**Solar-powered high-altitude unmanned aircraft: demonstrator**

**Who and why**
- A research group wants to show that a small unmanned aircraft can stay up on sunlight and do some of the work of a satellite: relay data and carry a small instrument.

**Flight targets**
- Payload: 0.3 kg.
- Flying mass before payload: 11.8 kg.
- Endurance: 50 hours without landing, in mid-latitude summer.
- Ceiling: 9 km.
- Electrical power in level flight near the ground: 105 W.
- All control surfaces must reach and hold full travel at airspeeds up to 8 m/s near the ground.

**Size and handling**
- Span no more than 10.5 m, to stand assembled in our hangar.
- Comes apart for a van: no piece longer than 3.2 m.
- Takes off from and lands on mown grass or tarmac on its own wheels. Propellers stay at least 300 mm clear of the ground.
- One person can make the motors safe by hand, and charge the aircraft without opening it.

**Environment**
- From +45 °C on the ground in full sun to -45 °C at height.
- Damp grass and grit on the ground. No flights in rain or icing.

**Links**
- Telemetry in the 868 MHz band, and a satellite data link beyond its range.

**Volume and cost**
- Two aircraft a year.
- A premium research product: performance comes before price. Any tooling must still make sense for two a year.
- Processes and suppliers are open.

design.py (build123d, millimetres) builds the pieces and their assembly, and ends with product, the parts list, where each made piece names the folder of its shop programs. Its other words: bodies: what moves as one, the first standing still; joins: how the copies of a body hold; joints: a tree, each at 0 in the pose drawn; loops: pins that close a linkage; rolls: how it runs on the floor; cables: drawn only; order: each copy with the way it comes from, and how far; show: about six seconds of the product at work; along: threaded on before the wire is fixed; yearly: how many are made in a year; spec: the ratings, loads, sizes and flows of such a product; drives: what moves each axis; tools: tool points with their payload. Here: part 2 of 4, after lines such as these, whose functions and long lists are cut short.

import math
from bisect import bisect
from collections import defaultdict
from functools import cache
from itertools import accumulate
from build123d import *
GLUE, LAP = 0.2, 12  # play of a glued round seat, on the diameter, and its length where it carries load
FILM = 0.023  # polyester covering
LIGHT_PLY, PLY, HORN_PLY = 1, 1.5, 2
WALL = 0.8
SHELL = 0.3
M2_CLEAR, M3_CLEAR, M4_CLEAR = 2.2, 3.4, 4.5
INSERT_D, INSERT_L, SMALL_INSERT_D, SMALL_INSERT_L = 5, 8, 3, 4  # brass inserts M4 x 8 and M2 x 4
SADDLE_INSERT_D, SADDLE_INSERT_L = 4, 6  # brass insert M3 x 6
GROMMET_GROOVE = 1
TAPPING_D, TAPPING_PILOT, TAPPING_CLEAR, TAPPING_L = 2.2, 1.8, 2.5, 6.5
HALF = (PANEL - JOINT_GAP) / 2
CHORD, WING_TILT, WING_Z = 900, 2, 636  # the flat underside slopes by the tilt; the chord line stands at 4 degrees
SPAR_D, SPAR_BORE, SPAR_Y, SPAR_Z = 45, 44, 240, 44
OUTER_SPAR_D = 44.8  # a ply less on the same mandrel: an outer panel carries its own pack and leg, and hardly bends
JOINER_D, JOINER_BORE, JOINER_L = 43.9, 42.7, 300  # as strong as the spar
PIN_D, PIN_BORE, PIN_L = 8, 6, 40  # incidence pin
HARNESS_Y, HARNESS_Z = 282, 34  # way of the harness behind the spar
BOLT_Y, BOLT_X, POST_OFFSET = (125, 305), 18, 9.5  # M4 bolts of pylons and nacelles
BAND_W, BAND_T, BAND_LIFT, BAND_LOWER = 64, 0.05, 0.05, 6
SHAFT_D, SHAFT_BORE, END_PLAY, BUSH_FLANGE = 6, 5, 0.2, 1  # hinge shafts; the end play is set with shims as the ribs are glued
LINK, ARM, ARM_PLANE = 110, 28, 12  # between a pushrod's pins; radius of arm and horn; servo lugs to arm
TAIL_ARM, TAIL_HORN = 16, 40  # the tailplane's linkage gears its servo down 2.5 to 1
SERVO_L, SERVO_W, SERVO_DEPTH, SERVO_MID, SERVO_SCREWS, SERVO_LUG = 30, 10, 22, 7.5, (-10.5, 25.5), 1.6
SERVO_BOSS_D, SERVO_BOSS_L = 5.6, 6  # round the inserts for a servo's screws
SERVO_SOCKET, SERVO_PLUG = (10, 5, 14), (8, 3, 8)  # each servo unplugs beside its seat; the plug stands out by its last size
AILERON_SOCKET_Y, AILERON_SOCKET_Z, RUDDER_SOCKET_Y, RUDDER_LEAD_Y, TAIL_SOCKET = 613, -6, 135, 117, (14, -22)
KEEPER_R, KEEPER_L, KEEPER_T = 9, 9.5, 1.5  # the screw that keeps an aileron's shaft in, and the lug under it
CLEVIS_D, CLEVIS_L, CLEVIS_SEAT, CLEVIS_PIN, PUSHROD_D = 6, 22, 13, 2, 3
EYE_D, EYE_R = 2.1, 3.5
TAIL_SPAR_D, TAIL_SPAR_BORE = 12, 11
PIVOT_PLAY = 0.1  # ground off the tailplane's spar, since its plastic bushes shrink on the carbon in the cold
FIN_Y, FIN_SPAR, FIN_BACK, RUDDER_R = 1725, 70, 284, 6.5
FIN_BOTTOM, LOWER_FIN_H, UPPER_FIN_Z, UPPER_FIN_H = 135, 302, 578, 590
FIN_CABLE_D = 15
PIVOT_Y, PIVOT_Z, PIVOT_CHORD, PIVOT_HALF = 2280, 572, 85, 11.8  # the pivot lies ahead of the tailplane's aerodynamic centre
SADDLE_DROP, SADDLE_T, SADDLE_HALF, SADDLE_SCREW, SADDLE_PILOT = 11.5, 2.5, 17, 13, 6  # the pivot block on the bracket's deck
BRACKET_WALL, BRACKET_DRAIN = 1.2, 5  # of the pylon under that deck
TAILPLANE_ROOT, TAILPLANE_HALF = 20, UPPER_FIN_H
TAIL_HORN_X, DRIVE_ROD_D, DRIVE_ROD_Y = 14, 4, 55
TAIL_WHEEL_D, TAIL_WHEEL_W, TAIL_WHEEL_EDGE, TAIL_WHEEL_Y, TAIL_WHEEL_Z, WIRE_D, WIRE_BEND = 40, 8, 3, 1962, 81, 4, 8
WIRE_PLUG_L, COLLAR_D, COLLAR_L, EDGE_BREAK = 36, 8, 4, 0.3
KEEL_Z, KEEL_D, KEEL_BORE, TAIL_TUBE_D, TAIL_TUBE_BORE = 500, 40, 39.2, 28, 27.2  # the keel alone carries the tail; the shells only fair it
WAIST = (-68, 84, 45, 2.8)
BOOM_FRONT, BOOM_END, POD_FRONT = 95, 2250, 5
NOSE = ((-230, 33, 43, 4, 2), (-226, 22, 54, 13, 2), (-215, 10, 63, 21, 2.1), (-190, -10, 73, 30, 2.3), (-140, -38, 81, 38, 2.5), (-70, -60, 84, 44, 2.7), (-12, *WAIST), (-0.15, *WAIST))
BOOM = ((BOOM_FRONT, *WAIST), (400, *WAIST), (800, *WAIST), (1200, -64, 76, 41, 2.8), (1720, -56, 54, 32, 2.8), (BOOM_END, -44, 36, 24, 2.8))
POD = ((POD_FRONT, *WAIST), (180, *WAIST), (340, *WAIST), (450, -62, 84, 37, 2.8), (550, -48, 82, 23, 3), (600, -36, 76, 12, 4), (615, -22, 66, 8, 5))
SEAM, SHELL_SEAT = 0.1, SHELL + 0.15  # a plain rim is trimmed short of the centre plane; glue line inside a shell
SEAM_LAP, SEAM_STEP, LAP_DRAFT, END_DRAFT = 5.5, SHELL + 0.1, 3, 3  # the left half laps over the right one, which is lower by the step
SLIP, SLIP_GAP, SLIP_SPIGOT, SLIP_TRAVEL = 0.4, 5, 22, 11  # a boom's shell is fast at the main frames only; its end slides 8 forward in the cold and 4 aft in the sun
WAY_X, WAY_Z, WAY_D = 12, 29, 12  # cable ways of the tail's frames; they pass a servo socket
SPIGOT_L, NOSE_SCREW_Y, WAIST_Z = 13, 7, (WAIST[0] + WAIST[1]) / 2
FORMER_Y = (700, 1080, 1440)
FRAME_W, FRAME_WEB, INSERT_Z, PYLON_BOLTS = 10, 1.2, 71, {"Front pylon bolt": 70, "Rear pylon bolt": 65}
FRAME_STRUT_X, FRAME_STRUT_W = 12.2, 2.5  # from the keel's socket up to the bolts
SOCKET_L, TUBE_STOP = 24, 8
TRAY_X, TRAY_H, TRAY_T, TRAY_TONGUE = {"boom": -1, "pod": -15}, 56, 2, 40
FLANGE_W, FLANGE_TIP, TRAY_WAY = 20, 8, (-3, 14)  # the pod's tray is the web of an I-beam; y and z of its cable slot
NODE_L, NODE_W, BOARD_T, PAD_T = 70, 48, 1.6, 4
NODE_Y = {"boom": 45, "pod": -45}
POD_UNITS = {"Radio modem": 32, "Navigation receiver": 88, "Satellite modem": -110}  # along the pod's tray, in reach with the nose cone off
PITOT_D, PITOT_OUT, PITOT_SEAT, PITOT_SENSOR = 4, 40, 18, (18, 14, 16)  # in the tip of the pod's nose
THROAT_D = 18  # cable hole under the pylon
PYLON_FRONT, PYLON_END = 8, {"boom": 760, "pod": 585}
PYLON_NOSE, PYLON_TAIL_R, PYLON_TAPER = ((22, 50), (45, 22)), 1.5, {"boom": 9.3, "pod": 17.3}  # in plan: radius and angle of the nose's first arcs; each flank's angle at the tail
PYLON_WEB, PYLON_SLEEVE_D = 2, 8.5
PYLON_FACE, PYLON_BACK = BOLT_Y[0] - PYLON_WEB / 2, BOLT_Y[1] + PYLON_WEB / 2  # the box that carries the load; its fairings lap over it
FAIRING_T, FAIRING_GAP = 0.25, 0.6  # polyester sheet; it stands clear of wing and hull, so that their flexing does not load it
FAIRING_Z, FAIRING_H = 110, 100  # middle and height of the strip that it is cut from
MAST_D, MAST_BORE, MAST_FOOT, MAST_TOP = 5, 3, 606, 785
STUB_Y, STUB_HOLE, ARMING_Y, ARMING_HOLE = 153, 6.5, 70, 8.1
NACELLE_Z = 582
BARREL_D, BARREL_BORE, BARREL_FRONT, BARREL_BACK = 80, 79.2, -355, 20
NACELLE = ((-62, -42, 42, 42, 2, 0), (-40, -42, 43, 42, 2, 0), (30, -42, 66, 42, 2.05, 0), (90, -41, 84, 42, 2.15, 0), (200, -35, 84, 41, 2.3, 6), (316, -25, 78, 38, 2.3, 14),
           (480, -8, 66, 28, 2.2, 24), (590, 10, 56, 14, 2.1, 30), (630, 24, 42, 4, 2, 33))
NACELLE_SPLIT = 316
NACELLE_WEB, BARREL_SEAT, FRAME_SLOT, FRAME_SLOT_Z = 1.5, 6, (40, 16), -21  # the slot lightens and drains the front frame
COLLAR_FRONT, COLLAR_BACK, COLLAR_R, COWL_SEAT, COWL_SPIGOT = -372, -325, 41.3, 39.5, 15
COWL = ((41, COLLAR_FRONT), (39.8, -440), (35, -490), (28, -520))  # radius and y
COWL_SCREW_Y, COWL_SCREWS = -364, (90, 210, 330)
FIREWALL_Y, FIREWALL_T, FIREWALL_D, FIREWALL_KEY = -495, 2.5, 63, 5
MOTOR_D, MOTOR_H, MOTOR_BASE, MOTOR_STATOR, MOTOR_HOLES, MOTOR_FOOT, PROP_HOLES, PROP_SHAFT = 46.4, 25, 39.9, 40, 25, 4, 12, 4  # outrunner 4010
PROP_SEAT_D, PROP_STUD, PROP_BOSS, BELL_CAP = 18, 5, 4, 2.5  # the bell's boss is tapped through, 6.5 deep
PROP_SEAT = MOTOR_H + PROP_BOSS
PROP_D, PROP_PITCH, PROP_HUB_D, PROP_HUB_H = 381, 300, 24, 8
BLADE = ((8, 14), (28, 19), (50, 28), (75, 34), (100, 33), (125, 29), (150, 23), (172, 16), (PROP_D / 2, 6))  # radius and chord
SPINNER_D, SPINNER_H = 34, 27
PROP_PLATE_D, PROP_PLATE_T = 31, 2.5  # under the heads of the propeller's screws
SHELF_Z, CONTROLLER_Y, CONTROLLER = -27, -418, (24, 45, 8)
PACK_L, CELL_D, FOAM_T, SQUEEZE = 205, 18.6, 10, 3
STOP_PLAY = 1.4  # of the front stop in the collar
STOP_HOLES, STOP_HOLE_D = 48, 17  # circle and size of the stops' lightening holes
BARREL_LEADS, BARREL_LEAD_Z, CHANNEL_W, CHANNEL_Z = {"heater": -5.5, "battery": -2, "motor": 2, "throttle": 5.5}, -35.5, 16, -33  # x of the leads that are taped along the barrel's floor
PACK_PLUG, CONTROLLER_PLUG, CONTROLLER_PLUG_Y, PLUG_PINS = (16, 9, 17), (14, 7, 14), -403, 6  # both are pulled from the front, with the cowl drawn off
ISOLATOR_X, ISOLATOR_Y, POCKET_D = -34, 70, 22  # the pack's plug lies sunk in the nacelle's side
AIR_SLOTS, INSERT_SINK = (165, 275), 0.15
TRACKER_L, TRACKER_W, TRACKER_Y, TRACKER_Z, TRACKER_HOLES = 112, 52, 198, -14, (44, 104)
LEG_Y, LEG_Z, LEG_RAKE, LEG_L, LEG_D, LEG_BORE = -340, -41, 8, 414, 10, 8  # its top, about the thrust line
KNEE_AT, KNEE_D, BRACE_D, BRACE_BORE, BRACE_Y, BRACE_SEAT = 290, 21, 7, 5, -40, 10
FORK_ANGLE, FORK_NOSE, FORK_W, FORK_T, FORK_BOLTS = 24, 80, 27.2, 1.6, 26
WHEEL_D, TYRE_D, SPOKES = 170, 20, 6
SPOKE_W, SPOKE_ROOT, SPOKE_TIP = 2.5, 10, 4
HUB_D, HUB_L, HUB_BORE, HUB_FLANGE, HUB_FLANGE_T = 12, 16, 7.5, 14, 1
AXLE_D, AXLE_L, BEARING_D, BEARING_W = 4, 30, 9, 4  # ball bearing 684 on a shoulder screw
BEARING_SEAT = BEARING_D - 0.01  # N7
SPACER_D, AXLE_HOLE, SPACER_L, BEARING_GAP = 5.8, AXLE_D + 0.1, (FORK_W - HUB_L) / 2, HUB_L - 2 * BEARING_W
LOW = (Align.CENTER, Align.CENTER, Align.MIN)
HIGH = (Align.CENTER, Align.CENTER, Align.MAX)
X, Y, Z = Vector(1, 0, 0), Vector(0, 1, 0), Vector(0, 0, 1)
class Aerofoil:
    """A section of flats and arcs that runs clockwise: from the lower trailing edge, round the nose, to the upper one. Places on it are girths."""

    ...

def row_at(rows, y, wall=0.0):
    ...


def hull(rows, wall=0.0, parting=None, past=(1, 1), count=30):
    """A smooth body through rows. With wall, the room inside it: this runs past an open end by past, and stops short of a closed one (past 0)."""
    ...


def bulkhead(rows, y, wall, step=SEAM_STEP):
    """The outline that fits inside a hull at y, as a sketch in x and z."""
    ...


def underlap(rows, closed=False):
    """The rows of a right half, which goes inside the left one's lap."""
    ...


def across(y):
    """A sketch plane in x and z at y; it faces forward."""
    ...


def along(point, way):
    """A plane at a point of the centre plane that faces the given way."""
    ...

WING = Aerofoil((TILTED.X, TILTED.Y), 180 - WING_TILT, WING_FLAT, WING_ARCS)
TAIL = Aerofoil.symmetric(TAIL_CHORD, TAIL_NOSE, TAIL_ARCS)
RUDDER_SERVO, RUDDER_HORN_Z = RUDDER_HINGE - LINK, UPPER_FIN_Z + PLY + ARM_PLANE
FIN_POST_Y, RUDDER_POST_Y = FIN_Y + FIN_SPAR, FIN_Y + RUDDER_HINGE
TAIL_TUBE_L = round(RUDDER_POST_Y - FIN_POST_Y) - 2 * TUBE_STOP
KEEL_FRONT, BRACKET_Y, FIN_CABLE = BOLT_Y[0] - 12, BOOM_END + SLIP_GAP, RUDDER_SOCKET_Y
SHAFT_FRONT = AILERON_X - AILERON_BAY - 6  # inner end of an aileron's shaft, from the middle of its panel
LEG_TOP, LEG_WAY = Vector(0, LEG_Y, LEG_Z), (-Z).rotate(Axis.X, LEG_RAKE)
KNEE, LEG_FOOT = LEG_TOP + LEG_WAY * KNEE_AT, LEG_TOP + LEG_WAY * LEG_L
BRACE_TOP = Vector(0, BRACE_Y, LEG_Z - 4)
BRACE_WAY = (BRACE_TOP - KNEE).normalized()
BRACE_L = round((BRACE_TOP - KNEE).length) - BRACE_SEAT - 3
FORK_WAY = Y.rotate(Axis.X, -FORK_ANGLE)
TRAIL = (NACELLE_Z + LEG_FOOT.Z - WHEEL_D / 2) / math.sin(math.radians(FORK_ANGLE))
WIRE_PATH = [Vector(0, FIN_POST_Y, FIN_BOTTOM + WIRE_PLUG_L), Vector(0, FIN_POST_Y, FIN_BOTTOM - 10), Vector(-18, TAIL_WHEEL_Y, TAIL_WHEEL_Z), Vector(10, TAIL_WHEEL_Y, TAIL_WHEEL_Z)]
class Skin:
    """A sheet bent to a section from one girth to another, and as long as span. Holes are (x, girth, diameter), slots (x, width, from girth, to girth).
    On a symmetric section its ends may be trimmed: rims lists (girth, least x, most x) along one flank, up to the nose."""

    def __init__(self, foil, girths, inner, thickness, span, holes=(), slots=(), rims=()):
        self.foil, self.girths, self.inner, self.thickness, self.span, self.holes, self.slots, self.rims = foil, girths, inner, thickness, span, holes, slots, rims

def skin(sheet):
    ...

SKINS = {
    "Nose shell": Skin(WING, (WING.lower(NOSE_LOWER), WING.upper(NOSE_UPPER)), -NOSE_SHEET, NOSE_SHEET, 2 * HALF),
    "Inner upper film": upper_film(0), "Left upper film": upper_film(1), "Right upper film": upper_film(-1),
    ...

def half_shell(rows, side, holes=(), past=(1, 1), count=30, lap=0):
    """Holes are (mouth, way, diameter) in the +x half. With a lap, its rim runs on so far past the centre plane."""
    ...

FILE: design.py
def fin_fairing(level, servo=False):
    """Fills the room between the boom and a fin's root rib at that level above the keel."""
    with BuildPart() as fairing:
        with BuildSketch(Plane((0, FIN_Y, level), x_dir=Y, z_dir=Z)):
            add(TAIL.area(FIN_BACK))
            add(TAIL.area(FIN_BACK - WALL, -WALL), mode=Mode.SUBTRACT)
            with Locations((FIN_SPAR, 0)):
                Rectangle(4 * WALL, 2 * TAIL.roof(FIN_SPAR) - WALL)
                Circle((TAIL_SPAR_D + GLUE) / 2 + 3 * WALL)
                Circle((TAIL_SPAR_D + GLUE) / 2, mode=Mode.SUBTRACT)
        extrude(amount=-level * 0.7)
        add(hull(BOOM, -SLIP - 0.1), mode=Mode.SUBTRACT)
        if servo:
            for y in (RUDDER_SERVO - dy for dy in SERVO_SCREWS):  # bars with inserts for the servo's screws
                with Locations((0, FIN_Y + y, level)):
                    Box(2 * TAIL.roof(y) - WALL, SMALL_INSERT_D + 2.4, SMALL_INSERT_L + 2, align=HIGH)
                    CounterBoreHole(M2_CLEAR / 2, SMALL_INSERT_D / 2, SMALL_INSERT_L, SMALL_INSERT_L + 3)
    return fairing.part


def make_upper_fin_fairing():
    return fin_fairing(UPPER_FIN_Z - KEEL_Z, servo=True)


def make_lower_fin_fairing():
    return fin_fairing(FIN_BOTTOM + LOWER_FIN_H - KEEL_Z)


def make_wire_plug():
    with BuildPart() as plug:
        Cylinder((TAIL_SPAR_BORE - GLUE) / 2, WIRE_PLUG_L, align=LOW)
        chamfer(plug.edges().sort_by(Axis.Z)[-1], 0.5)
        Cylinder(TAIL_SPAR_D / 2 + 1, 1.5, align=HIGH)
        Hole((WIRE_D + GLUE) / 2)
    return plug.part


def make_tail_wheel_leg():
    with BuildPart() as leg:
        with BuildLine() as path:
            FilletPolyline(*[p - WIRE_PATH[0] for p in WIRE_PATH], radius=WIRE_BEND)
        with BuildSketch():
            Circle(WIRE_D / 2)
        sweep(path=path.wire())
    return leg.part


def make_tail_wheel():
    with BuildPart() as wheel:
        Cylinder(TAIL_WHEEL_D / 2, TAIL_WHEEL_W)
        fillet(wheel.edges().filter_by(GeomType.CIRCLE), TAIL_WHEEL_EDGE)
        Hole((WIRE_D + GLUE) / 2)
    return wheel.part


def make_wheel_collar():
    with BuildPart() as collar:
        Cylinder(COLLAR_D / 2, COLLAR_L, align=LOW)
        chamfer(collar.edges().sort_by(Axis.Z)[-1], EDGE_BREAK)
        Hole((WIRE_D + GLUE) / 2)
    return collar.part


# ================================================================ booms and pod, about the keel
def top_hole(rows, x, y, d):
    return (x, y, row_at(rows, y)[2] + 2), (0, 0, -1), d


def belly_hole(rows, y, d, x=0):
    return (x, y, row_at(rows, y)[1] - 2), (0, 0, 1), d


def side_hole(y, d):
    return (WAIST[2] + 2, y, WAIST_Z), (-1, 0, 0), d


def hull_holes(rows):
    """For the nose cone's screw, the pylon's bolts and the harness."""
    return [side_hole(rows[0][0] + NOSE_SCREW_Y, TAPPING_CLEAR), *(top_hole(rows, BOLT_X, y, M4_CLEAR) for y in BOLT_Y), top_hole(rows, 0, HARNESS_Y, THROAT_D)]


SLIP_HOLES = [(FIN_POST_Y + 2, TAIL_SPAR_D + SLIP_TRAVEL), (RUDDER_POST_Y + 2, SHAFT_D + SLIP_TRAVEL + 1)]  # the shell slides past spar and shaft
BOOM_HOLES = [*hull_holes(BOOM), top_hole(BOOM, 0, FIN_Y + FIN_CABLE, FIN_CABLE_D), *(hole for y, d in SLIP_HOLES for hole in (top_hole(BOOM, 0, y, d), belly_hole(BOOM, y, d)))]
POD_HOLES = {1: [*hull_holes(POD), belly_hole(POD, STUB_Y, 10, STUB_HOLE / 2 - 5)], -1: [*hull_holes(POD), belly_hole(POD, STUB_Y, STUB_HOLE), side_hole(ARMING_Y, ARMING_HOLE)]}


def make_left_boom_shell():
    return half_shell(BOOM, 1, BOOM_HOLES, lap=SEAM_LAP)


def make_right_boom_shell():
    return half_shell(underlap(BOOM), -1, BOOM_HOLES)


def make_left_pod_shell():
    return half_shell(POD, 1, POD_HOLES[1], past=(1, 0), lap=SEAM_LAP)


def make_right_pod_shell():
    return half_shell(underlap(POD, True), -1, POD_HOLES[-1], past=(1, 0))


NOSE_TIP = Vector(0, NOSE[0][0], (NOSE[0][1] + NOSE[0][2]) / 2)


def nose_cone(pitot):
    """Slides off forward to reach the autopilot."""
    with BuildPart() as cone:
        add(hull(NOSE))
        add(hull(NOSE, WALL, past=(-2.5, -1.5)), mode=Mode.SUBTRACT)
        with BuildSketch(across(-0.8)):
            add(bulkhead(BOOM, BOOM_FRONT, SHELL_SEAT))
        extrude(amount=-SPIGOT_L - 0.8)
        with BuildSketch(across(-4)):
            add(bulkhead(BOOM, BOOM_FRONT, SHELL_SEAT + 1.3, 0))
            with Locations((WAIST[2] - 4, WAIST_Z), (4 - WAIST[2], WAIST_Z)):
                Rectangle(9, 6, mode=Mode.SUBTRACT)  # screw bosses
        extrude(amount=-SPIGOT_L - 5, mode=Mode.SUBTRACT)
        with Locations((0, NOSE_SCREW_Y, WAIST_Z)):
            Cylinder(TAPPING_PILOT / 2, 3 * WAIST[2], rotation=(0, 90, 0), mode=Mode.SUBTRACT)
        if pitot:
            with Locations(along(NOSE_TIP + Y * PITOT_SEAT, Y)):
                Cylinder(PITOT_D / 2 + 1.5, PITOT_SEAT - 1, align=HIGH)
                CounterSinkHole((PITOT_D + GLUE) / 2, PITOT_D / 2 + 0.5, PITOT_SEAT + 1)
    return cone.part


def make_nose_cone():
    return nose_cone(False)


def make_pod_nose_cone():
    return nose_cone(True)


def hull_frame(keel):
    """Takes two pylon bolts, and a boom's keel or the pod's tray."""
    tray = TRAY_X["pod"] + TRAY_T / 2
    if keel:  # windows: x, z, width and height
        windows = [(0, 49, 19, 46), (0, -45, 48, 30), *((way * 32.5, 0, 14, 44) for way in (-1, 1)), *((way * 25.5, 41, 17, 28) for way in (-1, 1))]
    else:
        windows = [(0, 50, 56, 26), (0, -48, 48, 20), (19, 0, 34, 56), (-31, 0, 16, 40)]
    with BuildPart() as frame:
        with BuildSketch(across(0)):
            add(bulkhead(BOOM, BOOM_FRONT, SHELL_SEAT))
            with BuildSketch(mode=Mode.SUBTRACT):
                add(bulkhead(BOOM, BOOM_FRONT, SHELL_SEAT + 1.2, 0))
                with Locations((BOLT_X, INSERT_Z + 5), (-BOLT_X, INSERT_Z + 5)):
                    Rectangle(FRAME_W, 16, mode=Mode.SUBTRACT)
                if keel:
                    with GridLocations(2 * FRAME_STRUT_X, 0, 2, 1):
                        Rectangle(FRAME_STRUT_W, 2 * INSERT_Z, align=(Align.CENTER, Align.MIN), mode=Mode.SUBTRACT)
        extrude(amount=FRAME_W / 2, both=True)
        with BuildSketch(across(FRAME_W / 2)):
            add(bulkhead(BOOM, BOOM_FRONT, SHELL_SEAT))
            for x, z, width, height in windows:
                with Locations((x, z)):
                    RectangleRounded(width, height, min(width, height) * 0.4, mode=Mode.SUBTRACT)
            if not keel:
                with Locations((tray, 0)):
                    Rectangle(TRAY_T + GLUE, TRAY_H + GLUE, mode=Mode.SUBTRACT)
                    with GridLocations(0, TRAY_H + PLY, 1, 2):
                        Rectangle(FLANGE_W + GLUE, PLY + GLUE, mode=Mode.SUBTRACT)
        extrude(amount=FRAME_WEB)
        if keel:
            with Locations(along((0, FRAME_W / 2, 0), -Y)):
                Cylinder((KEEL_D + GLUE) / 2 + FRAME_WEB, FRAME_W + 4, align=LOW)
                Hole((KEEL_D + GLUE) / 2)
        with Locations(*[Plane((x, 0, INSERT_Z - 3), z_dir=-Z) for x in (-BOLT_X, BOLT_X)]):
            CounterBoreHole(M4_CLEAR / 2, INSERT_D / 2, INSERT_L, 20)  # the inserts go in from below, against the pull
    return frame.part


def make_main_frame():
    return hull_frame(True)


def make_pod_frame():
    return hull_frame(False)


def former(y):
    """Glued in the shell; it slides on the keel."""
    _, bottom, top, half, _, _ = row_at(BOOM, y)
    with BuildPart() as plate:
        with BuildSketch(across(PLY / 2)):
            add(bulkhead(BOOM, y, SHELL_SEAT + 0.05))
            Circle((KEEL_D + SLIP) / 2, mode=Mode.SUBTRACT)
            for end in (top - 9, bottom + 9):
                near = math.copysign(KEEL_D / 2 + 6, end)
                with Locations((0, (end + near) / 2)):
                    RectangleRounded(round(1.2 * half), round(abs(end - near)), 12, mode=Mode.SUBTRACT)
        extrude(amount=PLY)
    return plate.part


def make_front_former():
    return former(FORMER_Y[0])


def make_middle_former():
    return former(FORMER_Y[1])


def make_rear_former():
    return former(FORMER_Y[2])


def tail_post(y, bore, front):
    """A frame with an upright sleeve, between a tube of that front diameter and a tail tube. The shell slides over it."""
    _, bottom, top, _, _, _ = row_at(BOOM, y)
    with BuildPart() as post:
        with BuildSketch(across(0)):
            add(bulkhead(BOOM, y, SHELL + SLIP))
            with GridLocations(2 * WAY_X, 2 * WAY_Z, 2, 2):
                Circle(WAY_D / 2, mode=Mode.SUBTRACT)
        extrude(amount=0.75, both=True)
        for way, d in ((-1, front), (1, TAIL_TUBE_D)):
            with Locations(along(Y * way * (TUBE_STOP + SOCKET_L), Y * way)):
                Cylinder((d + GLUE) / 2 + 1.5, TUBE_STOP + SOCKET_L, align=HIGH)
                CounterSinkHole((d + GLUE) / 2, (d + GLUE) / 2 + 0.3, SOCKET_L + 0.1)
                Hole(d / 2 - 1.5, TUBE_STOP + SOCKET_L - 2)
        with Locations((0, 0, (top + bottom) / 2)):
            Cylinder(bore / 2 + 1.2, top - bottom - 4)
        Hole(bore / 2)
    return post.part


def make_fin_post():
    return tail_post(FIN_POST_Y, TAIL_SPAR_D + GLUE, KEEL_D)


def make_rudder_post():
    return tail_post(RUDDER_POST_Y, SHAFT_D + 0.3, TAIL_TUBE_D)


TAIL_SERVO_X, TAIL_SERVO_Z, TAIL_WEB_T = ARM_PLANE - TAIL_HORN_X, PIVOT_Z - KEEL_Z - math.sqrt(LINK ** 2 - (TAIL_HORN - TAIL_ARM) ** 2), 2


def make_tail_bracket():
    """Closes the boom's end, where the shell slides on its spigot; carries the tailplane's pivot block and its servo. y is 0 at the pivot."""
    plug, deck = BRACKET_Y - PIVOT_Y, PIVOT_Z - KEEL_Z - SADDLE_DROP
    stop = RUDDER_POST_Y + TUBE_STOP + TAIL_TUBE_L - PIVOT_Y
    with BuildPart() as bracket:
        with BuildSketch(across(plug + 0.2)):
            add(bulkhead(BOOM, BOOM_END, 0, 0))
        extrude(amount=-1.2)
        with BuildSketch(across(plug + 0.2)):
            add(bulkhead(BOOM, BOOM_END, SHELL_SEAT + 0.1))
            add(bulkhead(BOOM, BOOM_END, SHELL_SEAT + 1.3, 0), mode=Mode.SUBTRACT)
        extrude(amount=SLIP_SPIGOT)
        with BuildSketch(Plane.YZ) as outline:  # the pylon under the pivot
            Polygon((plug + 0.5, -2), (10, -2), (10, deck - 15), (SADDLE_HALF, deck - 8), (SADDLE_HALF, deck), (-SADDLE_HALF, deck), (plug + 0.5, 33), align=None)
        extrude(amount=PIVOT_HALF, both=True)
        with BuildSketch(Plane.YZ):  # it is a closed box, so that the tailplane cannot twist it
            add(outline.sketch_local)
            offset(amount=-BRACKET_WALL, kind=Kind.INTERSECTION)
            split(bisect_by=Plane.ZX.offset(deck - SADDLE_T), keep=Keep.BOTTOM)
        extrude(amount=PIVOT_HALF - BRACKET_WALL, both=True, mode=Mode.SUBTRACT)
        with Locations((PIVOT_HALF / 2, plug / 2, 0)):
            Cylinder(BRACKET_DRAIN / 2, 3 * BRACKET_WALL, align=HIGH, mode=Mode.SUBTRACT)  # lets powder and water out
        with Locations(*[(0, way * SADDLE_SCREW, deck) for way in (-1, 1)]):
            Cylinder(SADDLE_INSERT_D - 0.2, SADDLE_INSERT_L + 2, align=HIGH)
            CounterBoreHole(M3_CLEAR / 2, SADDLE_INSERT_D / 2, SADDLE_INSERT_L, SADDLE_INSERT_L + 3)
        with Locations((0, 0, deck)):
            CounterSinkHole((SADDLE_PILOT + 0.3) / 2, SADDLE_PILOT / 2 + 0.6, SADDLE_T + 1)
        with BuildSketch(Plane.YZ.offset(TAIL_SERVO_X)):  # the servo's web
            Polygon((plug + 0.5, -42), (-9, TAIL_SERVO_Z - 17), (10, TAIL_SERVO_Z - 17), (10, -1.5), (plug + 0.5, -1.5), align=None)
        extrude(amount=TAIL_WEB_T)
        with Locations(*[Plane((TAIL_SERVO_X, 0, TAIL_SERVO_Z + dz), z_dir=-X) for dz in SERVO_SCREWS]):
            Cylinder(SERVO_BOSS_D / 2, SERVO_BOSS_L, align=HIGH)
            CounterBoreHole(M2_CLEAR / 2, SMALL_INSERT_D / 2, SMALL_INSERT_L, SERVO_BOSS_L + 1)
        with Locations((TAIL_SERVO_X, 0, TAIL_SERVO_Z + SERVO_MID)):
            Box(3 * SERVO_BOSS_L, SERVO_W + 0.6, SERVO_L + 0.6, mode=Mode.SUBTRACT)
        with Locations(along((0, stop - SOCKET_L, 0), -Y)):
            Cylinder((TAIL_TUBE_D + GLUE) / 2 + 1.2, plug + 0.5 - stop + SOCKET_L, align=HIGH)
            CounterBoreHole(TAIL_TUBE_BORE / 2 - 0.5, (TAIL_TUBE_D + GLUE) / 2, SOCKET_L + 0.1, plug - 0.5 - stop + SOCKET_L)
        with Locations((TAIL_SOCKET[0], plug, TAIL_SOCKET[1])):
            Box(SERVO_SOCKET[1] + GLUE, 4, SERVO_SOCKET[0] + GLUE, mode=Mode.SUBTRACT)
    return bracket.part


def make_pivot_block():
    """Stays on the tailplane's spar, and is screwed to the bracket through the gap between the halves."""
    seat = (TAIL_SPAR_D + 2 + GLUE) / 2  # for flanged bushes 12 x 14
    with BuildPart() as block:
        with BuildSketch(Plane.YZ):
            Circle(seat + 2)
            with Locations((0, -SADDLE_DROP)):
                Rectangle(2 * SADDLE_HALF, SADDLE_T, align=(Align.CENTER, Align.MIN))
                Rectangle(2 * seat, SADDLE_DROP, align=(Align.CENTER, Align.MIN))
            Circle(seat, mode=Mode.SUBTRACT)
        extrude(amount=PIVOT_HALF, both=True)
        with Locations((0, 0, -SADDLE_DROP)):
            Cylinder(SADDLE_PILOT / 2, 2, align=HIGH)
            with GridLocations(0, 2 * SADDLE_SCREW, 1, 2):
                Hole(M3_CLEAR / 2)
        chamfer(block.edges().group_by(Axis.Z)[0], 0.5)
    return block.part


def make_boom_tray():
    """Its tongue is glued into the keel's mouth."""
    front = NODE_Y["boom"] - NODE_L / 2 - 2
    with BuildPart() as plate:
        with BuildSketch(Plane.YZ):
            with Locations(((front + KEEL_FRONT) / 2, 0)):
                RectangleRounded(KEEL_FRONT - front, TRAY_H, 6)
            with Locations((KEEL_FRONT, 0)):
                RectangleRounded(2 * TRAY_TONGUE, KEEL_BORE - GLUE, 3)
            with Locations((KEEL_FRONT - 14, 0), (KEEL_FRONT + TRAY_TONGUE / 2, 0)):
                Circle(13, mode=Mode.SUBTRACT)
        extrude(amount=TRAY_T)
    return plate.part


POD_TRAY_FRONT, POD_TRAY_BACK = POD_UNITS["Satellite modem"] - 25, BOLT_Y[1] + 15


def make_pod_tray():
    with BuildPart() as plate:
        with BuildSketch(Plane.YZ):
            with Locations(((POD_TRAY_FRONT + POD_TRAY_BACK) / 2, 0)):
                RectangleRounded(POD_TRAY_BACK - POD_TRAY_FRONT, TRAY_H, 2)
            with Locations(*[(y, 0) for y in (156, 195, 234, 273)]):
                Circle(15, mode=Mode.SUBTRACT)
            with Locations(TRAY_WAY):
                RectangleRounded(10, 14, 3, mode=Mode.SUBTRACT)
        extrude(amount=TRAY_T)
    return plate.part


def make_tray_flange():
    """Along the top and the bottom of the pod's tray, through both frames."""
    side = [(FLANGE_TIP / 2, POD_TRAY_FRONT), (FLANGE_W / 2, NODE_Y["pod"]), (FLANGE_W / 2, POD_TRAY_BACK)]
    with BuildPart() as flange:
        with BuildSketch():
            Polygon(*side, *[(-x, y) for x, y in side[::-1]], align=None)
        extrude(amount=PLY / 2, both=True)
    return flange.part


def make_damping_pad():
    with BuildPart() as pad:
        with BuildSketch():
            RectangleRounded(NODE_L - 6, NODE_W - 6, 4)
        extrude(amount=PAD_T)
    return pad.part


def make_autopilot_board():
    with BuildPart() as board:
        with BuildSketch():
            Rectangle(NODE_L, NODE_W)
        extrude(amount=BOARD_T)
    return board.part


def wing_room(level, clear):
    """What the wing takes up, for a piece whose origin lies at that height."""
    with BuildPart() as room:
        with BuildSketch(Plane.YZ):
            with Locations((0, WING_Z - level)):
                add(WING.area(out=clear))
        extrude(amount=60, both=True)
    return room.part


def make_pylon():
    """The band's lower part: a box between the wing and a boom or the pod. Its four bolts squeeze sleeves that stand in its end walls."""
    with BuildPart() as pylon:
        with BuildSketch(Plane.XY.offset(FAIRING_Z)):
            with Locations((0, (PYLON_FACE + PYLON_BACK) / 2)):
                Rectangle(BAND_W, PYLON_BACK - PYLON_FACE)
                Rectangle(BAND_W - 2 * WALL, PYLON_BACK - PYLON_FACE - 2 * PYLON_WEB, mode=Mode.SUBTRACT)
            with Locations(*[(x, y) for x in (-BOLT_X, BOLT_X) for y in BOLT_Y]):
                Circle(PYLON_SLEEVE_D / 2)
                Circle(M4_CLEAR / 2, mode=Mode.SUBTRACT)
        extrude(amount=FAIRING_H / 2, both=True)
        with Locations((0, BOLT_Y[0], MAST_FOOT - KEEL_Z - 2)):  # socket for the pod's mast
            Cylinder(MAST_D / 2 + 1.5, 40, align=LOW)
            Box(16, 4, 40, align=HIGH, mode=Mode.SUBTRACT)
        with Locations((0, BOLT_Y[0], MAST_FOOT - KEEL_Z + 60)):
            CounterBoreHole(MAST_BORE / 2, (MAST_D + GLUE) / 2, 60, 63)
        with BuildSketch(across(0)):
            add(bulkhead(BOOM, BOOM_FRONT, -0.15))
        extrude(amount=-PYLON_BACK - LAP, mode=Mode.SUBTRACT)
        with Locations((1, 0, WAIST[1] + 0.3)):
            Box(SEAM_LAP + 2, PYLON_BACK + LAP, 5, align=(Align.MAX, Align.MIN, Align.MAX), mode=Mode.SUBTRACT)  # over the shells' lap
        add(wing_room(KEEL_Z, FILM), mode=Mode.SUBTRACT)
    return pylon.part


def pylon_fairing(rows, tip, mouth, arcs):
    """A strip, folded round at y = tip, whose flanks lap over the pylon as far as y = mouth. Its x points up; the last arc takes it out to the pylon's width."""
    length, turn = abs(mouth - tip), 90 - sum(angle for _, angle in arcs)
    plan = lambda radius: Aerofoil.symmetric(length, arcs[0], [*arcs[1:], (radius, turn)])
    foil = plan(Aerofoil.solve(lambda radius: -plan(radius).at(0).Y - BAND_W / 2, length / math.sin(math.radians(turn)), 0))
    rims = []
    for k in range(31):
        girth = foil.length / 2 * math.sin(math.radians(3 * k))  # closer together toward the fold
        spot = foil.at(girth, BAND_LIFT + FAIRING_T / 2)
        y = tip + math.copysign(1, mouth - tip) * spot.X
        _, _, top, half, power, waist = row_at(rows, max(y, rows[0][0]))
        crown = waist + (top - waist) * (1 - abs(spot.Y / half) ** power) ** (1 / power)
        rims.append((girth, crown + FAIRING_GAP - FAIRING_Z, WING_Z + WING.floor(y) - KEEL_Z - FAIRING_GAP - FAIRING_Z))
    return Skin(foil, (0, foil.length), BAND_LIFT, FAIRING_T, FAIRING_H, rims=rims)


SKINS["Pylon nose"] = pylon_fairing(BOOM, PYLON_FRONT, PYLON_FACE + LAP, PYLON_NOSE)
SKINS["Boom fairing"] = pylon_fairing(BOOM, PYLON_END["boom"], PYLON_BACK - LAP, [(PYLON_TAIL_R, 90 - PYLON_TAPER["boom"])])
SKINS["Pod fairing"] = pylon_fairing(POD, PYLON_END["pod"], PYLON_BACK - LAP, [(PYLON_TAIL_R, 90 - PYLON_TAPER["pod"])])


def make_pylon_nose():
    return skin(SKINS["Pylon nose"])


def make_boom_fairing():
    return skin(SKINS["Boom fairing"])


def make_pod_fairing():
    return skin(SKINS["Pod fairing"])


# ================================================================ nacelles, about the thrust line
def nacelle_level(y):
    """The wing's underside above the thrust line."""
    return WING_Z + WING.floor(y) - NACELLE_Z - FILM


def tracker_holes():
    return [(x * TRACKER_HOLES[0] / 2, y * TRACKER_HOLES[1] / 2) for x in (-1, 1) for y in (-1, 1)]


@cache
def nacelle_fairing():
    """The whole fairing under the wing, hollow, with its seats, frames and bosses."""
    with BuildPart() as room:
        add(hull(NACELLE, WALL, past=(1, 0), count=40))
        for y, length, bore in ((NACELLE[0][0] - 2, 14, BARREL_D + GLUE), (BARREL_BACK, NACELLE_WEB, BARREL_D - 10)):  # the barrel's front seat and its stop
            with BuildSketch(across(y)):
                Rectangle(120, 200)
                Circle(bore / 2, mode=Mode.SUBTRACT)
            extrude(amount=-length, mode=Mode.SUBTRACT)
        with BuildSketch(across(BARREL_BACK)):  # its rear seat is a ring on the stop
            Circle(BARREL_D / 2 + NACELLE_WEB)
            Rectangle(120, 60, align=(Align.CENTER, Align.MAX))
            Circle((BARREL_D + GLUE) / 2, mode=Mode.SUBTRACT)
        extrude(amount=BARREL_SEAT, mode=Mode.SUBTRACT)
        with BuildSketch(across(NACELLE[0][0] - 2)):  # the front seat runs on under the brace's socket
            Rectangle(120, 60, align=(Align.CENTER, Align.MAX))
            Circle((BARREL_D + GLUE) / 2, mode=Mode.SUBTRACT)
        extrude(amount=NACELLE[0][0] - BRACE_Y - 14, mode=Mode.SUBTRACT)
        deck = split(wing_room(NACELLE_Z, FILM + WALL), across(BOLT_Y[0]), mode=Mode.PRIVATE)
        add(deck, mode=Mode.SUBTRACT)  # closes the section ahead of the bolts, against the leg's twist
        with Locations(Plane((ISOLATOR_X + 1.2, ISOLATOR_Y, 0), z_dir=-X)):
            Cylinder(POCKET_D / 2 + 1, 20, align=LOW, mode=Mode.SUBTRACT)
        for y in BOLT_Y:  # frames for the wing bolts
            with BuildSketch(across(y)):
                Rectangle(120, 200)
                with Locations((0, nacelle_level(y) - 36)):
                    RectangleRounded(52, 40, 16, mode=Mode.SUBTRACT)
                if y == BOLT_Y[0]:
                    with Locations((0, FRAME_SLOT_Z)):
                        SlotOverall(*FRAME_SLOT, mode=Mode.SUBTRACT)
            extrude(amount=NACELLE_WEB / 2, both=True, mode=Mode.SUBTRACT)
            with Locations(*[(x, y, nacelle_level(y) - 13) for x in (-BOLT_X, BOLT_X)]):
                Cylinder(6, 40, align=LOW, mode=Mode.SUBTRACT)
        with BuildSketch(across(NACELLE_SPLIT)):  # the two pieces meet on this flange
            Rectangle(120, 200)
            add(bulkhead(NACELLE, NACELLE_SPLIT, 5, 0), mode=Mode.SUBTRACT)
        extrude(amount=1.2, both=True, mode=Mode.SUBTRACT)
        with Locations(*[(x, TRACKER_Y + y, TRACKER_Z) for x, y in tracker_holes()]):
            Cylinder(2.75, 40, align=HIGH, mode=Mode.SUBTRACT)
    with BuildPart() as fairing:
        add(hull(NACELLE, count=40))
        with Locations(along(BRACE_TOP, -BRACE_WAY)):
            Cylinder(BRACE_D / 2 + 1.5, 44)
        add(room.part, mode=Mode.SUBTRACT)
        add(wing_room(NACELLE_Z, FILM), mode=Mode.SUBTRACT)
    return fairing.part


def make_nacelle_root():
    with BuildPart() as root:
        add(nacelle_fairing())
        split(bisect_by=across(NACELLE_SPLIT), keep=Keep.TOP)
        with Locations(along(KNEE + BRACE_WAY * (BRACE_SEAT + BRACE_L), -BRACE_WAY)):
            Cylinder((BRACE_D + GLUE) / 2, 40, align=LOW, mode=Mode.SUBTRACT)
        with Locations(*[(x, y, nacelle_level(y) + 1) for x in (-BOLT_X, BOLT_X) for y in BOLT_Y]):
            CounterBoreHole(M4_CLEAR / 2, INSERT_D / 2, INSERT_L + 1 + INSERT_SINK, 15)
        with Locations(Plane((ISOLATOR_X - 10, ISOLATOR_Y, 0), z_dir=-X)):
            CounterBoreHole(ARMING_HOLE / 2, POCKET_D / 2, 10, 15)
        with Locations(*[(0, y, row_at(NACELLE, y)[1]) for y in AIR_SLOTS]):
            Box(8, 30, 8, mode=Mode.SUBTRACT)  # air for the tracker, and a drain
        with Locations(*[(x, TRACKER_Y + y, TRACKER_Z) for x, y in tracker_holes()]):
            Hole(TAPPING_PILOT / 2, TAPPING_L)
    return root.part


def make_nacelle_tail():
    with BuildPart() as tail:
        add(nacelle_fairing())
        split(bisect_by=across(NACELLE_SPLIT), keep=Keep.BOTTOM)
    return tail.part


def cowl_screws(radius):
    """Planes on the three screws of the cowl, facing out."""
    ways = [X.rotate(Axis.Y, -angle) for angle in COWL_SCREWS]
    return [Plane(Y * COWL_SCREW_Y + way * radius, x_dir=Y, z_dir=way) for way in ways]

def make_leg_collar():
    """Rings the barrel's mouth; takes the leg below and the cowl in front."""
    with BuildPart() as collar:
        with BuildSketch(across(COLLAR_FRONT)):
            Circle(COLLAR_R)
        extrude(amount=COLLAR_FRONT - COLLAR_BACK)
        with Locations(along(LEG_TOP - LEG_WAY * 4, LEG_WAY)):
            Cone(LEG_D / 2 + 6, LEG_D / 2 + 1.5, 32, align=LOW)
        with BuildSketch(across(LEG_Y)):  # this web spreads the leg's side load round the ring
            Polygon((-34, -22), (-5, LEG_Z - 26), (5, LEG_Z - 26), (34, -22), align=None)
        extrude(amount=-5)
        with Locations(along((0, COLLAR_BACK, 0), Y)):
            CounterBoreHole(COWL_SEAT, (BARREL_D + GLUE) / 2, COLLAR_BACK - BARREL_FRONT)
        with Locations(along(LEG_TOP + LEG_WAY * 40, LEG_WAY)):
            Hole((LEG_D + GLUE) / 2, 39)
        with Locations(*cowl_screws(COLLAR_R + 1)):
            Hole(TAPPING_CLEAR / 2, 5)
    return collar.part


def make_cowl():
    spigot, lip = COWL_SEAT - 0.15, COWL[-1]
    with BuildPart() as room:
        with BuildSketch():
            with BuildLine():
                inside = Spline(*[(r - WALL - 0.1, y) for r, y in [(COWL[0][0], COLLAR_FRONT - 1.5), *COWL[1:]]])
                Polyline(inside @ 1, (lip[0] - WALL - 0.1, lip[1] - 1), (0, lip[1] - 1), (0, COLLAR_FRONT + 20), (spigot - 1.1, COLLAR_FRONT + 20), (spigot - 1.1, COLLAR_FRONT - 1.5), inside @ 0)
            make_face()
        revolve(axis=Axis.Y)
        with BuildSketch(across(FIREWALL_Y)):  # the firewall pulls against this ledge
            Circle(50)
            Circle(MOTOR_D / 2 + 3.5, mode=Mode.SUBTRACT)
        extrude(amount=2, mode=Mode.SUBTRACT)
        with BuildSketch(across(FIREWALL_Y)):  # its seat and key
            Circle(50)
            Circle((FIREWALL_D + 0.2) / 2, mode=Mode.SUBTRACT)
            with Locations((0, FIREWALL_D / 2)):
                Rectangle(FIREWALL_KEY - 0.2, FIREWALL_KEY - 0.2)
        extrude(amount=-FIREWALL_T, mode=Mode.SUBTRACT)
        with Locations((0, CONTROLLER_Y, SHELF_Z - 6)):  # seat of the motor controller
            Box(CONTROLLER[0] - 4, CONTROLLER[1] - 10, 1.2, mode=Mode.SUBTRACT)
            with GridLocations(CONTROLLER[0] - 4 - WALL, 0, 2, 1):
                Box(WALL, CONTROLLER[1] - 10, 10, align=HIGH, mode=Mode.SUBTRACT)
        with Locations(*cowl_screws(COWL_SEAT - 5.5)):
            Cylinder(3, 8, align=LOW, mode=Mode.SUBTRACT)
            Box(10, 3, 8, align=(Align.MIN, Align.CENTER, Align.MIN), mode=Mode.SUBTRACT)  # ribs that bear on the front battery stop
    with BuildPart() as cowl:
        with BuildSketch():
            with BuildLine():
                outside = Spline(*COWL)
                Polyline(outside @ 1, (0, lip[1]), (0, COLLAR_FRONT + COWL_SPIGOT), (spigot - 0.3, COLLAR_FRONT + COWL_SPIGOT), (spigot, COLLAR_FRONT + COWL_SPIGOT - 1), (spigot, COLLAR_FRONT), outside @ 0)
            make_face()
        revolve(axis=Axis.Y)
        add(room.part, mode=Mode.SUBTRACT)
        with Locations(*cowl_screws(COWL_SEAT + 1)):
            Hole(TAPPING_PILOT / 2, 8)
        with Locations(*[Plane(Y * (COLLAR_FRONT - 22) + way * 40, x_dir=Y, z_dir=way) for way in (X.rotate(Axis.Y, a) for a in (55, 125))]):
            Box(22, 6, 8, mode=Mode.SUBTRACT)  # cooling air leaves here
    return cowl.part


def make_firewall():
    with BuildPart() as firewall:
        with BuildSketch():
            Circle(FIREWALL_D / 2)
            with Locations((0, FIREWALL_D / 2)):
                Rectangle(FIREWALL_KEY, FIREWALL_KEY, mode=Mode.SUBTRACT)
            Circle(5, mode=Mode.SUBTRACT)
            with PolarLocations(MOTOR_HOLES / 2, 4):  # the motor's four M3 on 25 mm
                Circle(M3_CLEAR / 2, mode=Mode.SUBTRACT)
            with PolarLocations(19.5, 4, 45):
                Circle(9, mode=Mode.SUBTRACT)
        extrude(amount=FIREWALL_T)
    return firewall.part


def make_propeller_plate():
    """Clamps the propeller's hub metal to metal, and carries the spinner on its rim."""
    with BuildPart() as plate:
        with BuildSketch():
            Circle(PROP_PLATE_D / 2)
            with PolarLocations(PROP_HOLES / 2, 4):
                Circle(M3_CLEAR / 2, mode=Mode.SUBTRACT)
            with PolarLocations(10.5, 4, 45):
                Circle(2.5, mode=Mode.SUBTRACT)
        extrude(amount=PROP_PLATE_T)
    return plate.part


def make_spinner():
    seat, ledge = (PROP_PLATE_D + GLUE) / 2, PROP_PLATE_D / 2 - 1
    with BuildPart() as spinner:
        with BuildSketch(Plane.XZ):
            with BuildLine():
                outside = Spline((SPINNER_D / 2, 0), (SPINNER_D * 0.36, SPINNER_H * 0.6), (0, SPINNER_H), tangents=((0, 1), (-1, 0)))
                inside = Spline((ledge, PROP_PLATE_T), (SPINNER_D * 0.36 - 1.4, SPINNER_H * 0.6 - 0.6), (0, SPINNER_H - 1.5), tangents=((0, 1), (-1, 0)))
                Line(outside @ 1, inside @ 1)
                Polyline(inside @ 0, (seat, PROP_PLATE_T), (seat, 0), outside @ 0)
            make_face()
        revolve()
        with Locations((0, 0, SPINNER_H)), PolarLocations(PROP_HOLES / 2, 4):
            Hole(3, SPINNER_H - 2 * PROP_PLATE_T)
    return spinner.part


def pack_outline(clear=0.0):
    with BuildSketch() as outline:
        RegularPolygon(CELL_D, 6)
        with PolarLocations(CELL_D, 6):
            Circle(CELL_D / 2 + 0.3 + clear)
    return outline.sketch


def barrel_disc(d, thickness, plug=False, pierced=False):
    """A disc that slides in over the leads on the barrel's floor; its y points down. The front ones pass the pack's plug; the plywood ones are pierced for lightness."""
    with BuildPart() as disc:
        with BuildSketch():
            Circle(d / 2)
            with Locations((0, -CHANNEL_Z)):
                RectangleRounded(CHANNEL_W, CHANNEL_W, 1, align=(Align.CENTER, Align.MIN), mode=Mode.SUBTRACT)
            if plug:
                RectangleRounded(PACK_PLUG[0] + 1, PACK_PLUG[1] + 1, 1, mode=Mode.SUBTRACT)
            if pierced:
                with PolarLocations(STOP_HOLES / 2, 6):
                    Circle(STOP_HOLE_D / 2, mode=Mode.SUBTRACT)
        extrude(amount=thickness)
    return disc.part


def make_battery_pad():
    """Closed-cell foam, squeezed 30% at the pack's end; it keeps water and cold air out."""
    return barrel_disc(BARREL_D, FOAM_T)


def make_front_battery_pad():
    return barrel_disc(BARREL_D, FOAM_T, plug=True)


def make_front_battery_stop():
    return barrel_disc(2 * COWL_SEAT - STOP_PLAY, PLY, plug=True, pierced=True)


def make_rear_battery_stop():
    return barrel_disc(BARREL_BORE - GLUE, PLY, pierced=True)


def make_tracker_board():
    with BuildPart() as board:
        with BuildSketch():
            Rectangle(TRACKER_W, TRACKER_L)
            with Locations(*tracker_holes()):
                Circle(TAPPING_CLEAR / 2, mode=Mode.SUBTRACT)
        extrude(amount=BOARD_T)
    return board.part


# ---------------------------------------------------------------- landing gear
def make_knee():
    """The sleeve on the leg's lower end: takes the brace above and the fork below. Its origin is the leg's foot."""
    up, knee = -LEG_WAY, KNEE - LEG_FOOT
    top, bore = LEG_L - KNEE_AT + 14, (LEG_D + GLUE) / 2
    with BuildPart() as sleeve:
        with BuildSketch(Plane((0, 0, 0), x_dir=X, z_dir=X.cross(up))):
            Polygon((bore - 1, -8), (bore + 2, -8), (bore + 2, 12), (KNEE_D / 2, 28), (KNEE_D / 2, 88), (bore + 2, 104), (bore + 1.5, top), (bore - 1, top),
                    (bore - 1, 105), (KNEE_D / 2 - 1, 87), (KNEE_D / 2 - 1, 29), (bore - 1, 11), align=None)
        revolve(axis=Axis((0, 0, 0), up))
        with Locations(along(knee, BRACE_WAY)):
            Cylinder(BRACE_D / 2 + 1.5, BRACE_SEAT + 24, align=LOW)
        with BuildSketch(Plane((0, 0, 0), x_dir=FORK_WAY, z_dir=X)):
            SlotCenterToCenter(FORK_BOLTS, 7.6)
        extrude(amount=8, both=True)
        with Locations(*[Plane(FORK_WAY * way * FORK_BOLTS / 2, z_dir=X) for way in (-1, 1)]):
            Cylinder(4, FORK_W)
            Hole(M3_CLEAR / 2)
        with Locations(along((0, 0, 0), up)):
            Hole(bore)
        with Locations(along(knee + BRACE_WAY * BRACE_SEAT, BRACE_WAY)):
            Cylinder((BRACE_D + GLUE) / 2, 30, align=LOW, mode=Mode.SUBTRACT)
    return sleeve.part


def make_fork_plate():
    """x runs from the leg to the axle."""
    with BuildPart() as plate:
        with BuildSketch():
            Polygon((-FORK_NOSE, -4), (0, -8), (TRAIL, -5.5), (TRAIL, 5.5), (0, 8), (-FORK_NOSE, 4), align=None)
            with Locations((-FORK_NOSE, 0)):
                Circle(4)
                Circle(2, mode=Mode.SUBTRACT)  # tie-down eye
            with Locations((TRAIL, 0)):
                Circle(5.5)
                Circle(AXLE_HOLE / 2, mode=Mode.SUBTRACT)
            with GridLocations(FORK_BOLTS, 0, 2, 1):
                Circle(M3_CLEAR / 2, mode=Mode.SUBTRACT)
        extrude(amount=FORK_T / 2, both=True)
    return plate.part


TYRE_R = (WHEEL_D - TYRE_D) / 2


def make_wheel():
    seat = TYRE_R - TYRE_D / 2
    with BuildPart() as spoke:
        with BuildSketch(Plane.XZ):
            Polygon((HUB_D / 2, -SPOKE_ROOT / 2), (seat - 3, -SPOKE_TIP / 2), (seat - 3, SPOKE_TIP / 2), (HUB_D / 2, SPOKE_ROOT / 2), align=None)
        extrude(amount=SPOKE_W / 2, both=True)
    with BuildPart() as wheel:
        with BuildSketch(Plane.XZ):
            with Locations((TYRE_R, 0)):
                Circle(TYRE_D / 2 + 1.1)
                Circle(TYRE_D / 2, mode=Mode.SUBTRACT)
            with Locations((seat - 2.5, 0)):
                Rectangle(4, 2)
            with Locations((seat - 3, 0)):
                Rectangle(13, TYRE_D, mode=Mode.INTERSECT)
        revolve()
        with PolarLocations(0, SPOKES):
            add(spoke.part)
        Cylinder(HUB_D / 2 + 1.6, HUB_L - 2)
        Hole((HUB_D + GLUE) / 2)
    return wheel.part


def make_wheel_hub():
    """Two seats 9 N7 for ball bearings 684."""
    with BuildPart() as hub:
        Cylinder(HUB_D / 2, HUB_L)
        chamfer(hub.edges().sort_by(Axis.Z)[-1], EDGE_BREAK)
        with Locations((0, 0, -HUB_L / 2)):
            Cylinder(HUB_FLANGE / 2, HUB_FLANGE_T, align=LOW)
        with Locations(Plane.XY.offset(HUB_L / 2), Plane.YX.offset(HUB_L / 2)):
            CounterBoreHole(HUB_BORE / 2, BEARING_SEAT / 2, BEARING_W)
            CounterSinkHole(BEARING_SEAT / 2, BEARING_SEAT / 2 + EDGE_BREAK, 1, 90)
    return hub.part


def make_axle_spacer():
    with BuildPart() as spacer:
        Cylinder(SPACER_D / 2, SPACER_L, align=LOW)
        Hole(AXLE_HOLE / 2)
    return spacer.part


def make_bearing_spacer():
    with BuildPart() as spacer:
        Cylinder(SPACER_D / 2, BEARING_GAP, align=LOW)
        Hole(AXLE_HOLE / 2)
    return spacer.part


# ================================================================ bought parts, mostly
def tube(d, bore, length):
    with BuildPart() as part:
        Cylinder(d / 2, length, align=LOW)
        if bore:
            Hole(bore / 2)
    return part.part


TUBES = {  # carbon fibre stock, cut to length: diameter, bore, length
    "Spar": (SPAR_D, SPAR_BORE, 2 * HALF),
    "Outer spar": (OUTER_SPAR_D, SPAR_BORE, 2 * HALF),
    "Joiner": (JOINER_D, JOINER_BORE, JOINER_L),
    "Incidence pin": (PIN_D, PIN_BORE, PIN_L),
    "Aileron shaft": (SHAFT_D, SHAFT_BORE, round(HALF + KEEPER_T - SHAFT_FRONT)),
    "Rudder shaft": (SHAFT_D, SHAFT_BORE, UPPER_FIN_Z + UPPER_FIN_H - FIN_BOTTOM + 3),
    "Fin spar": (TAIL_SPAR_D, TAIL_SPAR_BORE, UPPER_FIN_Z + UPPER_FIN_H - FIN_BOTTOM),
    "Tailplane spar": (TAIL_SPAR_D - PIVOT_PLAY, TAIL_SPAR_BORE, 2 * (TAILPLANE_ROOT + TAILPLANE_HALF)),
    "Drive rod": (DRIVE_ROD_D, 0, 2 * (TAILPLANE_ROOT + 5)),
    "Keel tube": (KEEL_D, KEEL_BORE, FIN_POST_Y - TUBE_STOP - KEEL_FRONT),
    "Tail tube": (TAIL_TUBE_D, TAIL_TUBE_BORE, TAIL_TUBE_L),
    "Barrel": (BARREL_D, BARREL_BORE, BARREL_BACK - BARREL_FRONT),
    "Leg": (LEG_D, LEG_BORE, LEG_L + 7),
    "Brace": (BRACE_D, BRACE_BORE, BRACE_L),
    "Pushrod": (PUSHROD_D, 0, LINK - 2 * CLEVIS_SEAT),
    "Mast": (MAST_D, MAST_BORE, MAST_TOP - MAST_FOOT),
}


def screw(d, length, head, height, socket):
    with BuildPart() as part:
        Cylinder(d / 2, length, align=HIGH)
        chamfer(part.edges().sort_by(Axis.Z)[0], 0.12 * d)
        Cylinder(head / 2, height, align=LOW)
        fillet(part.edges().sort_by(Axis.Z)[-1], 0.1 * d if height >= d else 0.5 * height)
        with BuildSketch(Plane.XY.offset(height)):
            RegularPolygon(socket / 2, 6, major_radius=False)
        extrude(amount=-0.55 * height, mode=Mode.SUBTRACT)
    return part.part


def nut(d, flats, height, collar=0.0):
    with BuildPart() as part:
        with BuildSketch():
            RegularPolygon(flats / 2, 6, major_radius=False)
        extrude(amount=height)
        Cylinder(flats / 2 - 0.15, height + collar, align=LOW)
        Hole(d / 2)
    return part.part


def tapping_screw(length):
    with BuildPart() as part:
        Cylinder(TAPPING_D / 2, length, align=HIGH)
        chamfer(part.edges().sort_by(Axis.Z)[0], 0.9)
        Cylinder(2.1, 1.8, align=LOW)
        fillet(part.edges().sort_by(Axis.Z)[-1], 0.8)
        with Locations((0, 0, 1.8)):
            Box(2, 0.5, 2, mode=Mode.SUBTRACT)
            Box(0.5, 2, 2, mode=Mode.SUBTRACT)
    return part.part


def insert(thread, d, length):
    with BuildPart() as part:
        Cylinder(d / 2, length, align=HIGH)
        Hole(thread / 2)
    return part.part


def grommet(hole):
    with BuildPart() as part:
        with Locations((0, 0, 0.75), (0, 0, -GROMMET_GROOVE - 0.75)):
            Cylinder(hole / 2 + 2, 1.5)
        fillet(part.edges().filter_by(GeomType.CIRCLE), 0.6)
        Cylinder(hole / 2, GROMMET_GROOVE, align=HIGH)
        Hole(hole / 2 - 1.5)
    return part.part


def make_axle():
    with BuildPart() as axle:
        Cylinder(AXLE_D / 2 - 0.005, AXLE_L, align=LOW)
        Cylinder(1.5, 7, align=HIGH)
        with Locations((0, 0, AXLE_L)):
            Cylinder(3.5, 3, align=LOW)
        with BuildSketch(Plane.XY.offset(AXLE_L + 3)):
            RegularPolygon(1, 6, major_radius=False)
        extrude(amount=-1.5, mode=Mode.SUBTRACT)
    return axle.part


def flanged_bush(bore, length, flange):
    with BuildPart() as bush:
        Cylinder(bore / 2 + 1, length - BUSH_FLANGE, align=HIGH)
        chamfer(bush.edges().sort_by(Axis.Z)[0], 0.3)
        Cylinder(flange / 2, BUSH_FLANGE, align=LOW)
        Hole(bore / 2 + 0.03)
    return bush.part


def make_tyre():
    with BuildPart() as tyre:
        Torus(TYRE_R, TYRE_D / 2)
    return tyre.part


def make_motor_base():
    with BuildPart() as base:
        with BuildSketch():
            Circle(MOTOR_BASE / 2)
            with PolarLocations(MOTOR_BASE / 2, 4, 45):
                Circle(MOTOR_BASE * 0.17, mode=Mode.SUBTRACT)  # open between the four arms
        extrude(amount=MOTOR_FOOT)
        Cylinder(MOTOR_STATOR * 0.2, MOTOR_H - 3, align=LOW)  # the bearing tube carries the stator
        with PolarLocations(MOTOR_HOLES / 2, 4):
            Cylinder(1.5, 3 * MOTOR_FOOT, mode=Mode.SUBTRACT)
        Hole(MOTOR_STATOR * 0.1 + 0.1)
    return base.part


def make_motor_stator():
    with BuildPart() as stator:
        with Locations((0, 0, (MOTOR_FOOT + MOTOR_H - 2.6) / 2)):
            Cylinder(MOTOR_STATOR / 2, 10)  # the teeth's tips
            Cylinder(MOTOR_STATOR / 2 - 1, MOTOR_H - 3.4 - MOTOR_FOOT)  # the coils stand out above and below
            Cylinder(MOTOR_STATOR * 0.2, MOTOR_H, mode=Mode.SUBTRACT)
            with PolarLocations(MOTOR_STATOR * 0.42, 12):
                Box(MOTOR_STATOR * 0.3, MOTOR_STATOR * 0.04, MOTOR_H, mode=Mode.SUBTRACT)
    return stator.part


def make_motor_bell():
    with BuildPart() as bell:
        with BuildSketch(Plane.XY.offset(MOTOR_FOOT + 0.5)):
            Circle(MOTOR_D / 2)
            Circle(MOTOR_STATOR / 2 + 0.25, mode=Mode.SUBTRACT)  # steel ring with its magnets
        extrude(amount=MOTOR_H - MOTOR_FOOT - 1.5)
        with BuildSketch(Plane.XY.offset(MOTOR_H - 2.5)):
            Circle(MOTOR_D / 2)
            with PolarLocations(14.8, 6, 30):
                RectangleRounded(10.4, 8.8, 1.6, mode=Mode.SUBTRACT)  # air windows
        extrude(amount=1.5)
        chamfer(bell.edges().group_by(Axis.Z)[-1].sort_by(SortBy.LENGTH)[-1], 0.6)
        with Locations((0, 0, PROP_SEAT)):
            Cylinder(PROP_SEAT_D / 2, PROP_BOSS + BELL_CAP, align=HIGH)
            with PolarLocations(PROP_HOLES / 2, 4):
                Hole(1.5)
        with Locations((0, 0, MOTOR_H / 2)):
            Cylinder(MOTOR_STATOR * 0.1, MOTOR_H - 1)  # shaft in the bearings
        with Locations((0, 0, PROP_SEAT)):
            Cylinder(PROP_SHAFT / 2, PROP_STUD, align=LOW)
        chamfer(bell.edges().group_by(Axis.Z)[-1], PROP_SHAFT * 0.1)
    return bell.part


def propeller(hand):
    with BuildPart() as blade:
        for radius, chord in BLADE:
            angle = math.atan(PROP_PITCH / (2 * math.pi * radius)) * min(radius / 60, 1) ** 1.5
            depth = max(0.5, 2.6 - radius / 75)
            with BuildSketch(Plane.YZ.offset(radius)):
                with BuildLine():
                    ThreePointArc((-chord / 2, 0), (0, 1.4 * depth), (chord / 2, 0))
                    ThreePointArc((chord / 2, 0), (0, -0.5 * depth), (-chord / 2, 0))
                section = make_face(mode=Mode.PRIVATE)
                add(Location((0, max(3.5, 1.5 + chord / 2 * math.sin(angle))), math.degrees(angle)) * section)
        loft()
    with BuildPart() as part:
        Cylinder(PROP_HUB_D / 2, PROP_HUB_H, rotation=(0, 0, 90), align=LOW)
        for turn in (0, 180):
            add(blade.part.rotate(Axis.Z, turn))
        Hole(PROP_SHAFT / 2 + 0.02)
        with PolarLocations(PROP_HOLES / 2, 4):
            Hole(1.6)
        if hand < 0:
            mirror(part.part, about=Plane.XZ, mode=Mode.REPLACE)
    return part.part


def make_servo_case():
    with BuildPart() as case:
        with BuildSketch(Plane.XY.offset(-SERVO_DEPTH)):
            with Locations((SERVO_MID, 0)):
                RectangleRounded(SERVO_L, SERVO_W, 1)
        extrude(amount=SERVO_DEPTH + 7)
        with BuildSketch():
            with Locations((SERVO_MID, 0)):
                RectangleRounded(SERVO_L + 12, SERVO_W, 1)
            with Locations(*[(x, 0) for x in SERVO_SCREWS]):
                Circle(M2_CLEAR / 2, mode=Mode.SUBTRACT)
        extrude(amount=SERVO_LUG)
        Cylinder(4.5, 9, align=LOW)
        with Locations((0, 0, 9)):
            Hole(2.55, 5)  # ball race of the output
    return case.part


def servo_output(arm):
    with BuildPart() as output:
        with Locations((0, 0, 4.1)):
            Cylinder(2.5, ARM_PLANE - 2.1, align=LOW)
        with BuildSketch(Plane.XY.offset(ARM_PLANE)):
            Circle(4.2)
            Polygon((-4, 0), (4, 0), (2.6, arm), (-2.6, arm), align=None)
            with Locations((0, arm)):
                Circle(2.8)
                Circle(EYE_D / 2, mode=Mode.SUBTRACT)
        extrude(amount=HORN_PLY / 2, both=True)
    return output.part


def make_servo_socket():
    """Ends a lead of the harness; its mouth is at z = 0."""
    with BuildPart() as socket:
        Box(*SERVO_SOCKET, align=HIGH)
        Box(SERVO_PLUG[0] - 2, SERVO_PLUG[1] - 1, PLUG_PINS, align=HIGH, mode=Mode.SUBTRACT)
    return socket.part


def lead_plug(width, thickness, height):
    """The plug on a lead; its nose goes into a socket below z = 0."""
    with BuildPart() as plug:
        Box(width, thickness, height, align=LOW)
        Box(width - 2, thickness - 1, PLUG_PINS - 0.5, align=HIGH)
    return plug.part


def make_clevis():
    """Its pin lies along z; the rod leaves along +x."""
    with BuildPart() as clevis:
        with BuildSketch(Plane.YZ.offset(-3)):
            RectangleRounded(CLEVIS_D, CLEVIS_D, 1.5)
        extrude(amount=CLEVIS_L + 3)
        Box(22, 10, HORN_PLY + 0.2, mode=Mode.SUBTRACT)
        Hole((CLEVIS_PIN - 0.02) / 2)
        with Locations(Plane.YZ.offset(CLEVIS_L)):
            Hole((PUSHROD_D + GLUE) / 2, CLEVIS_L - CLEVIS_SEAT)
    return clevis.part
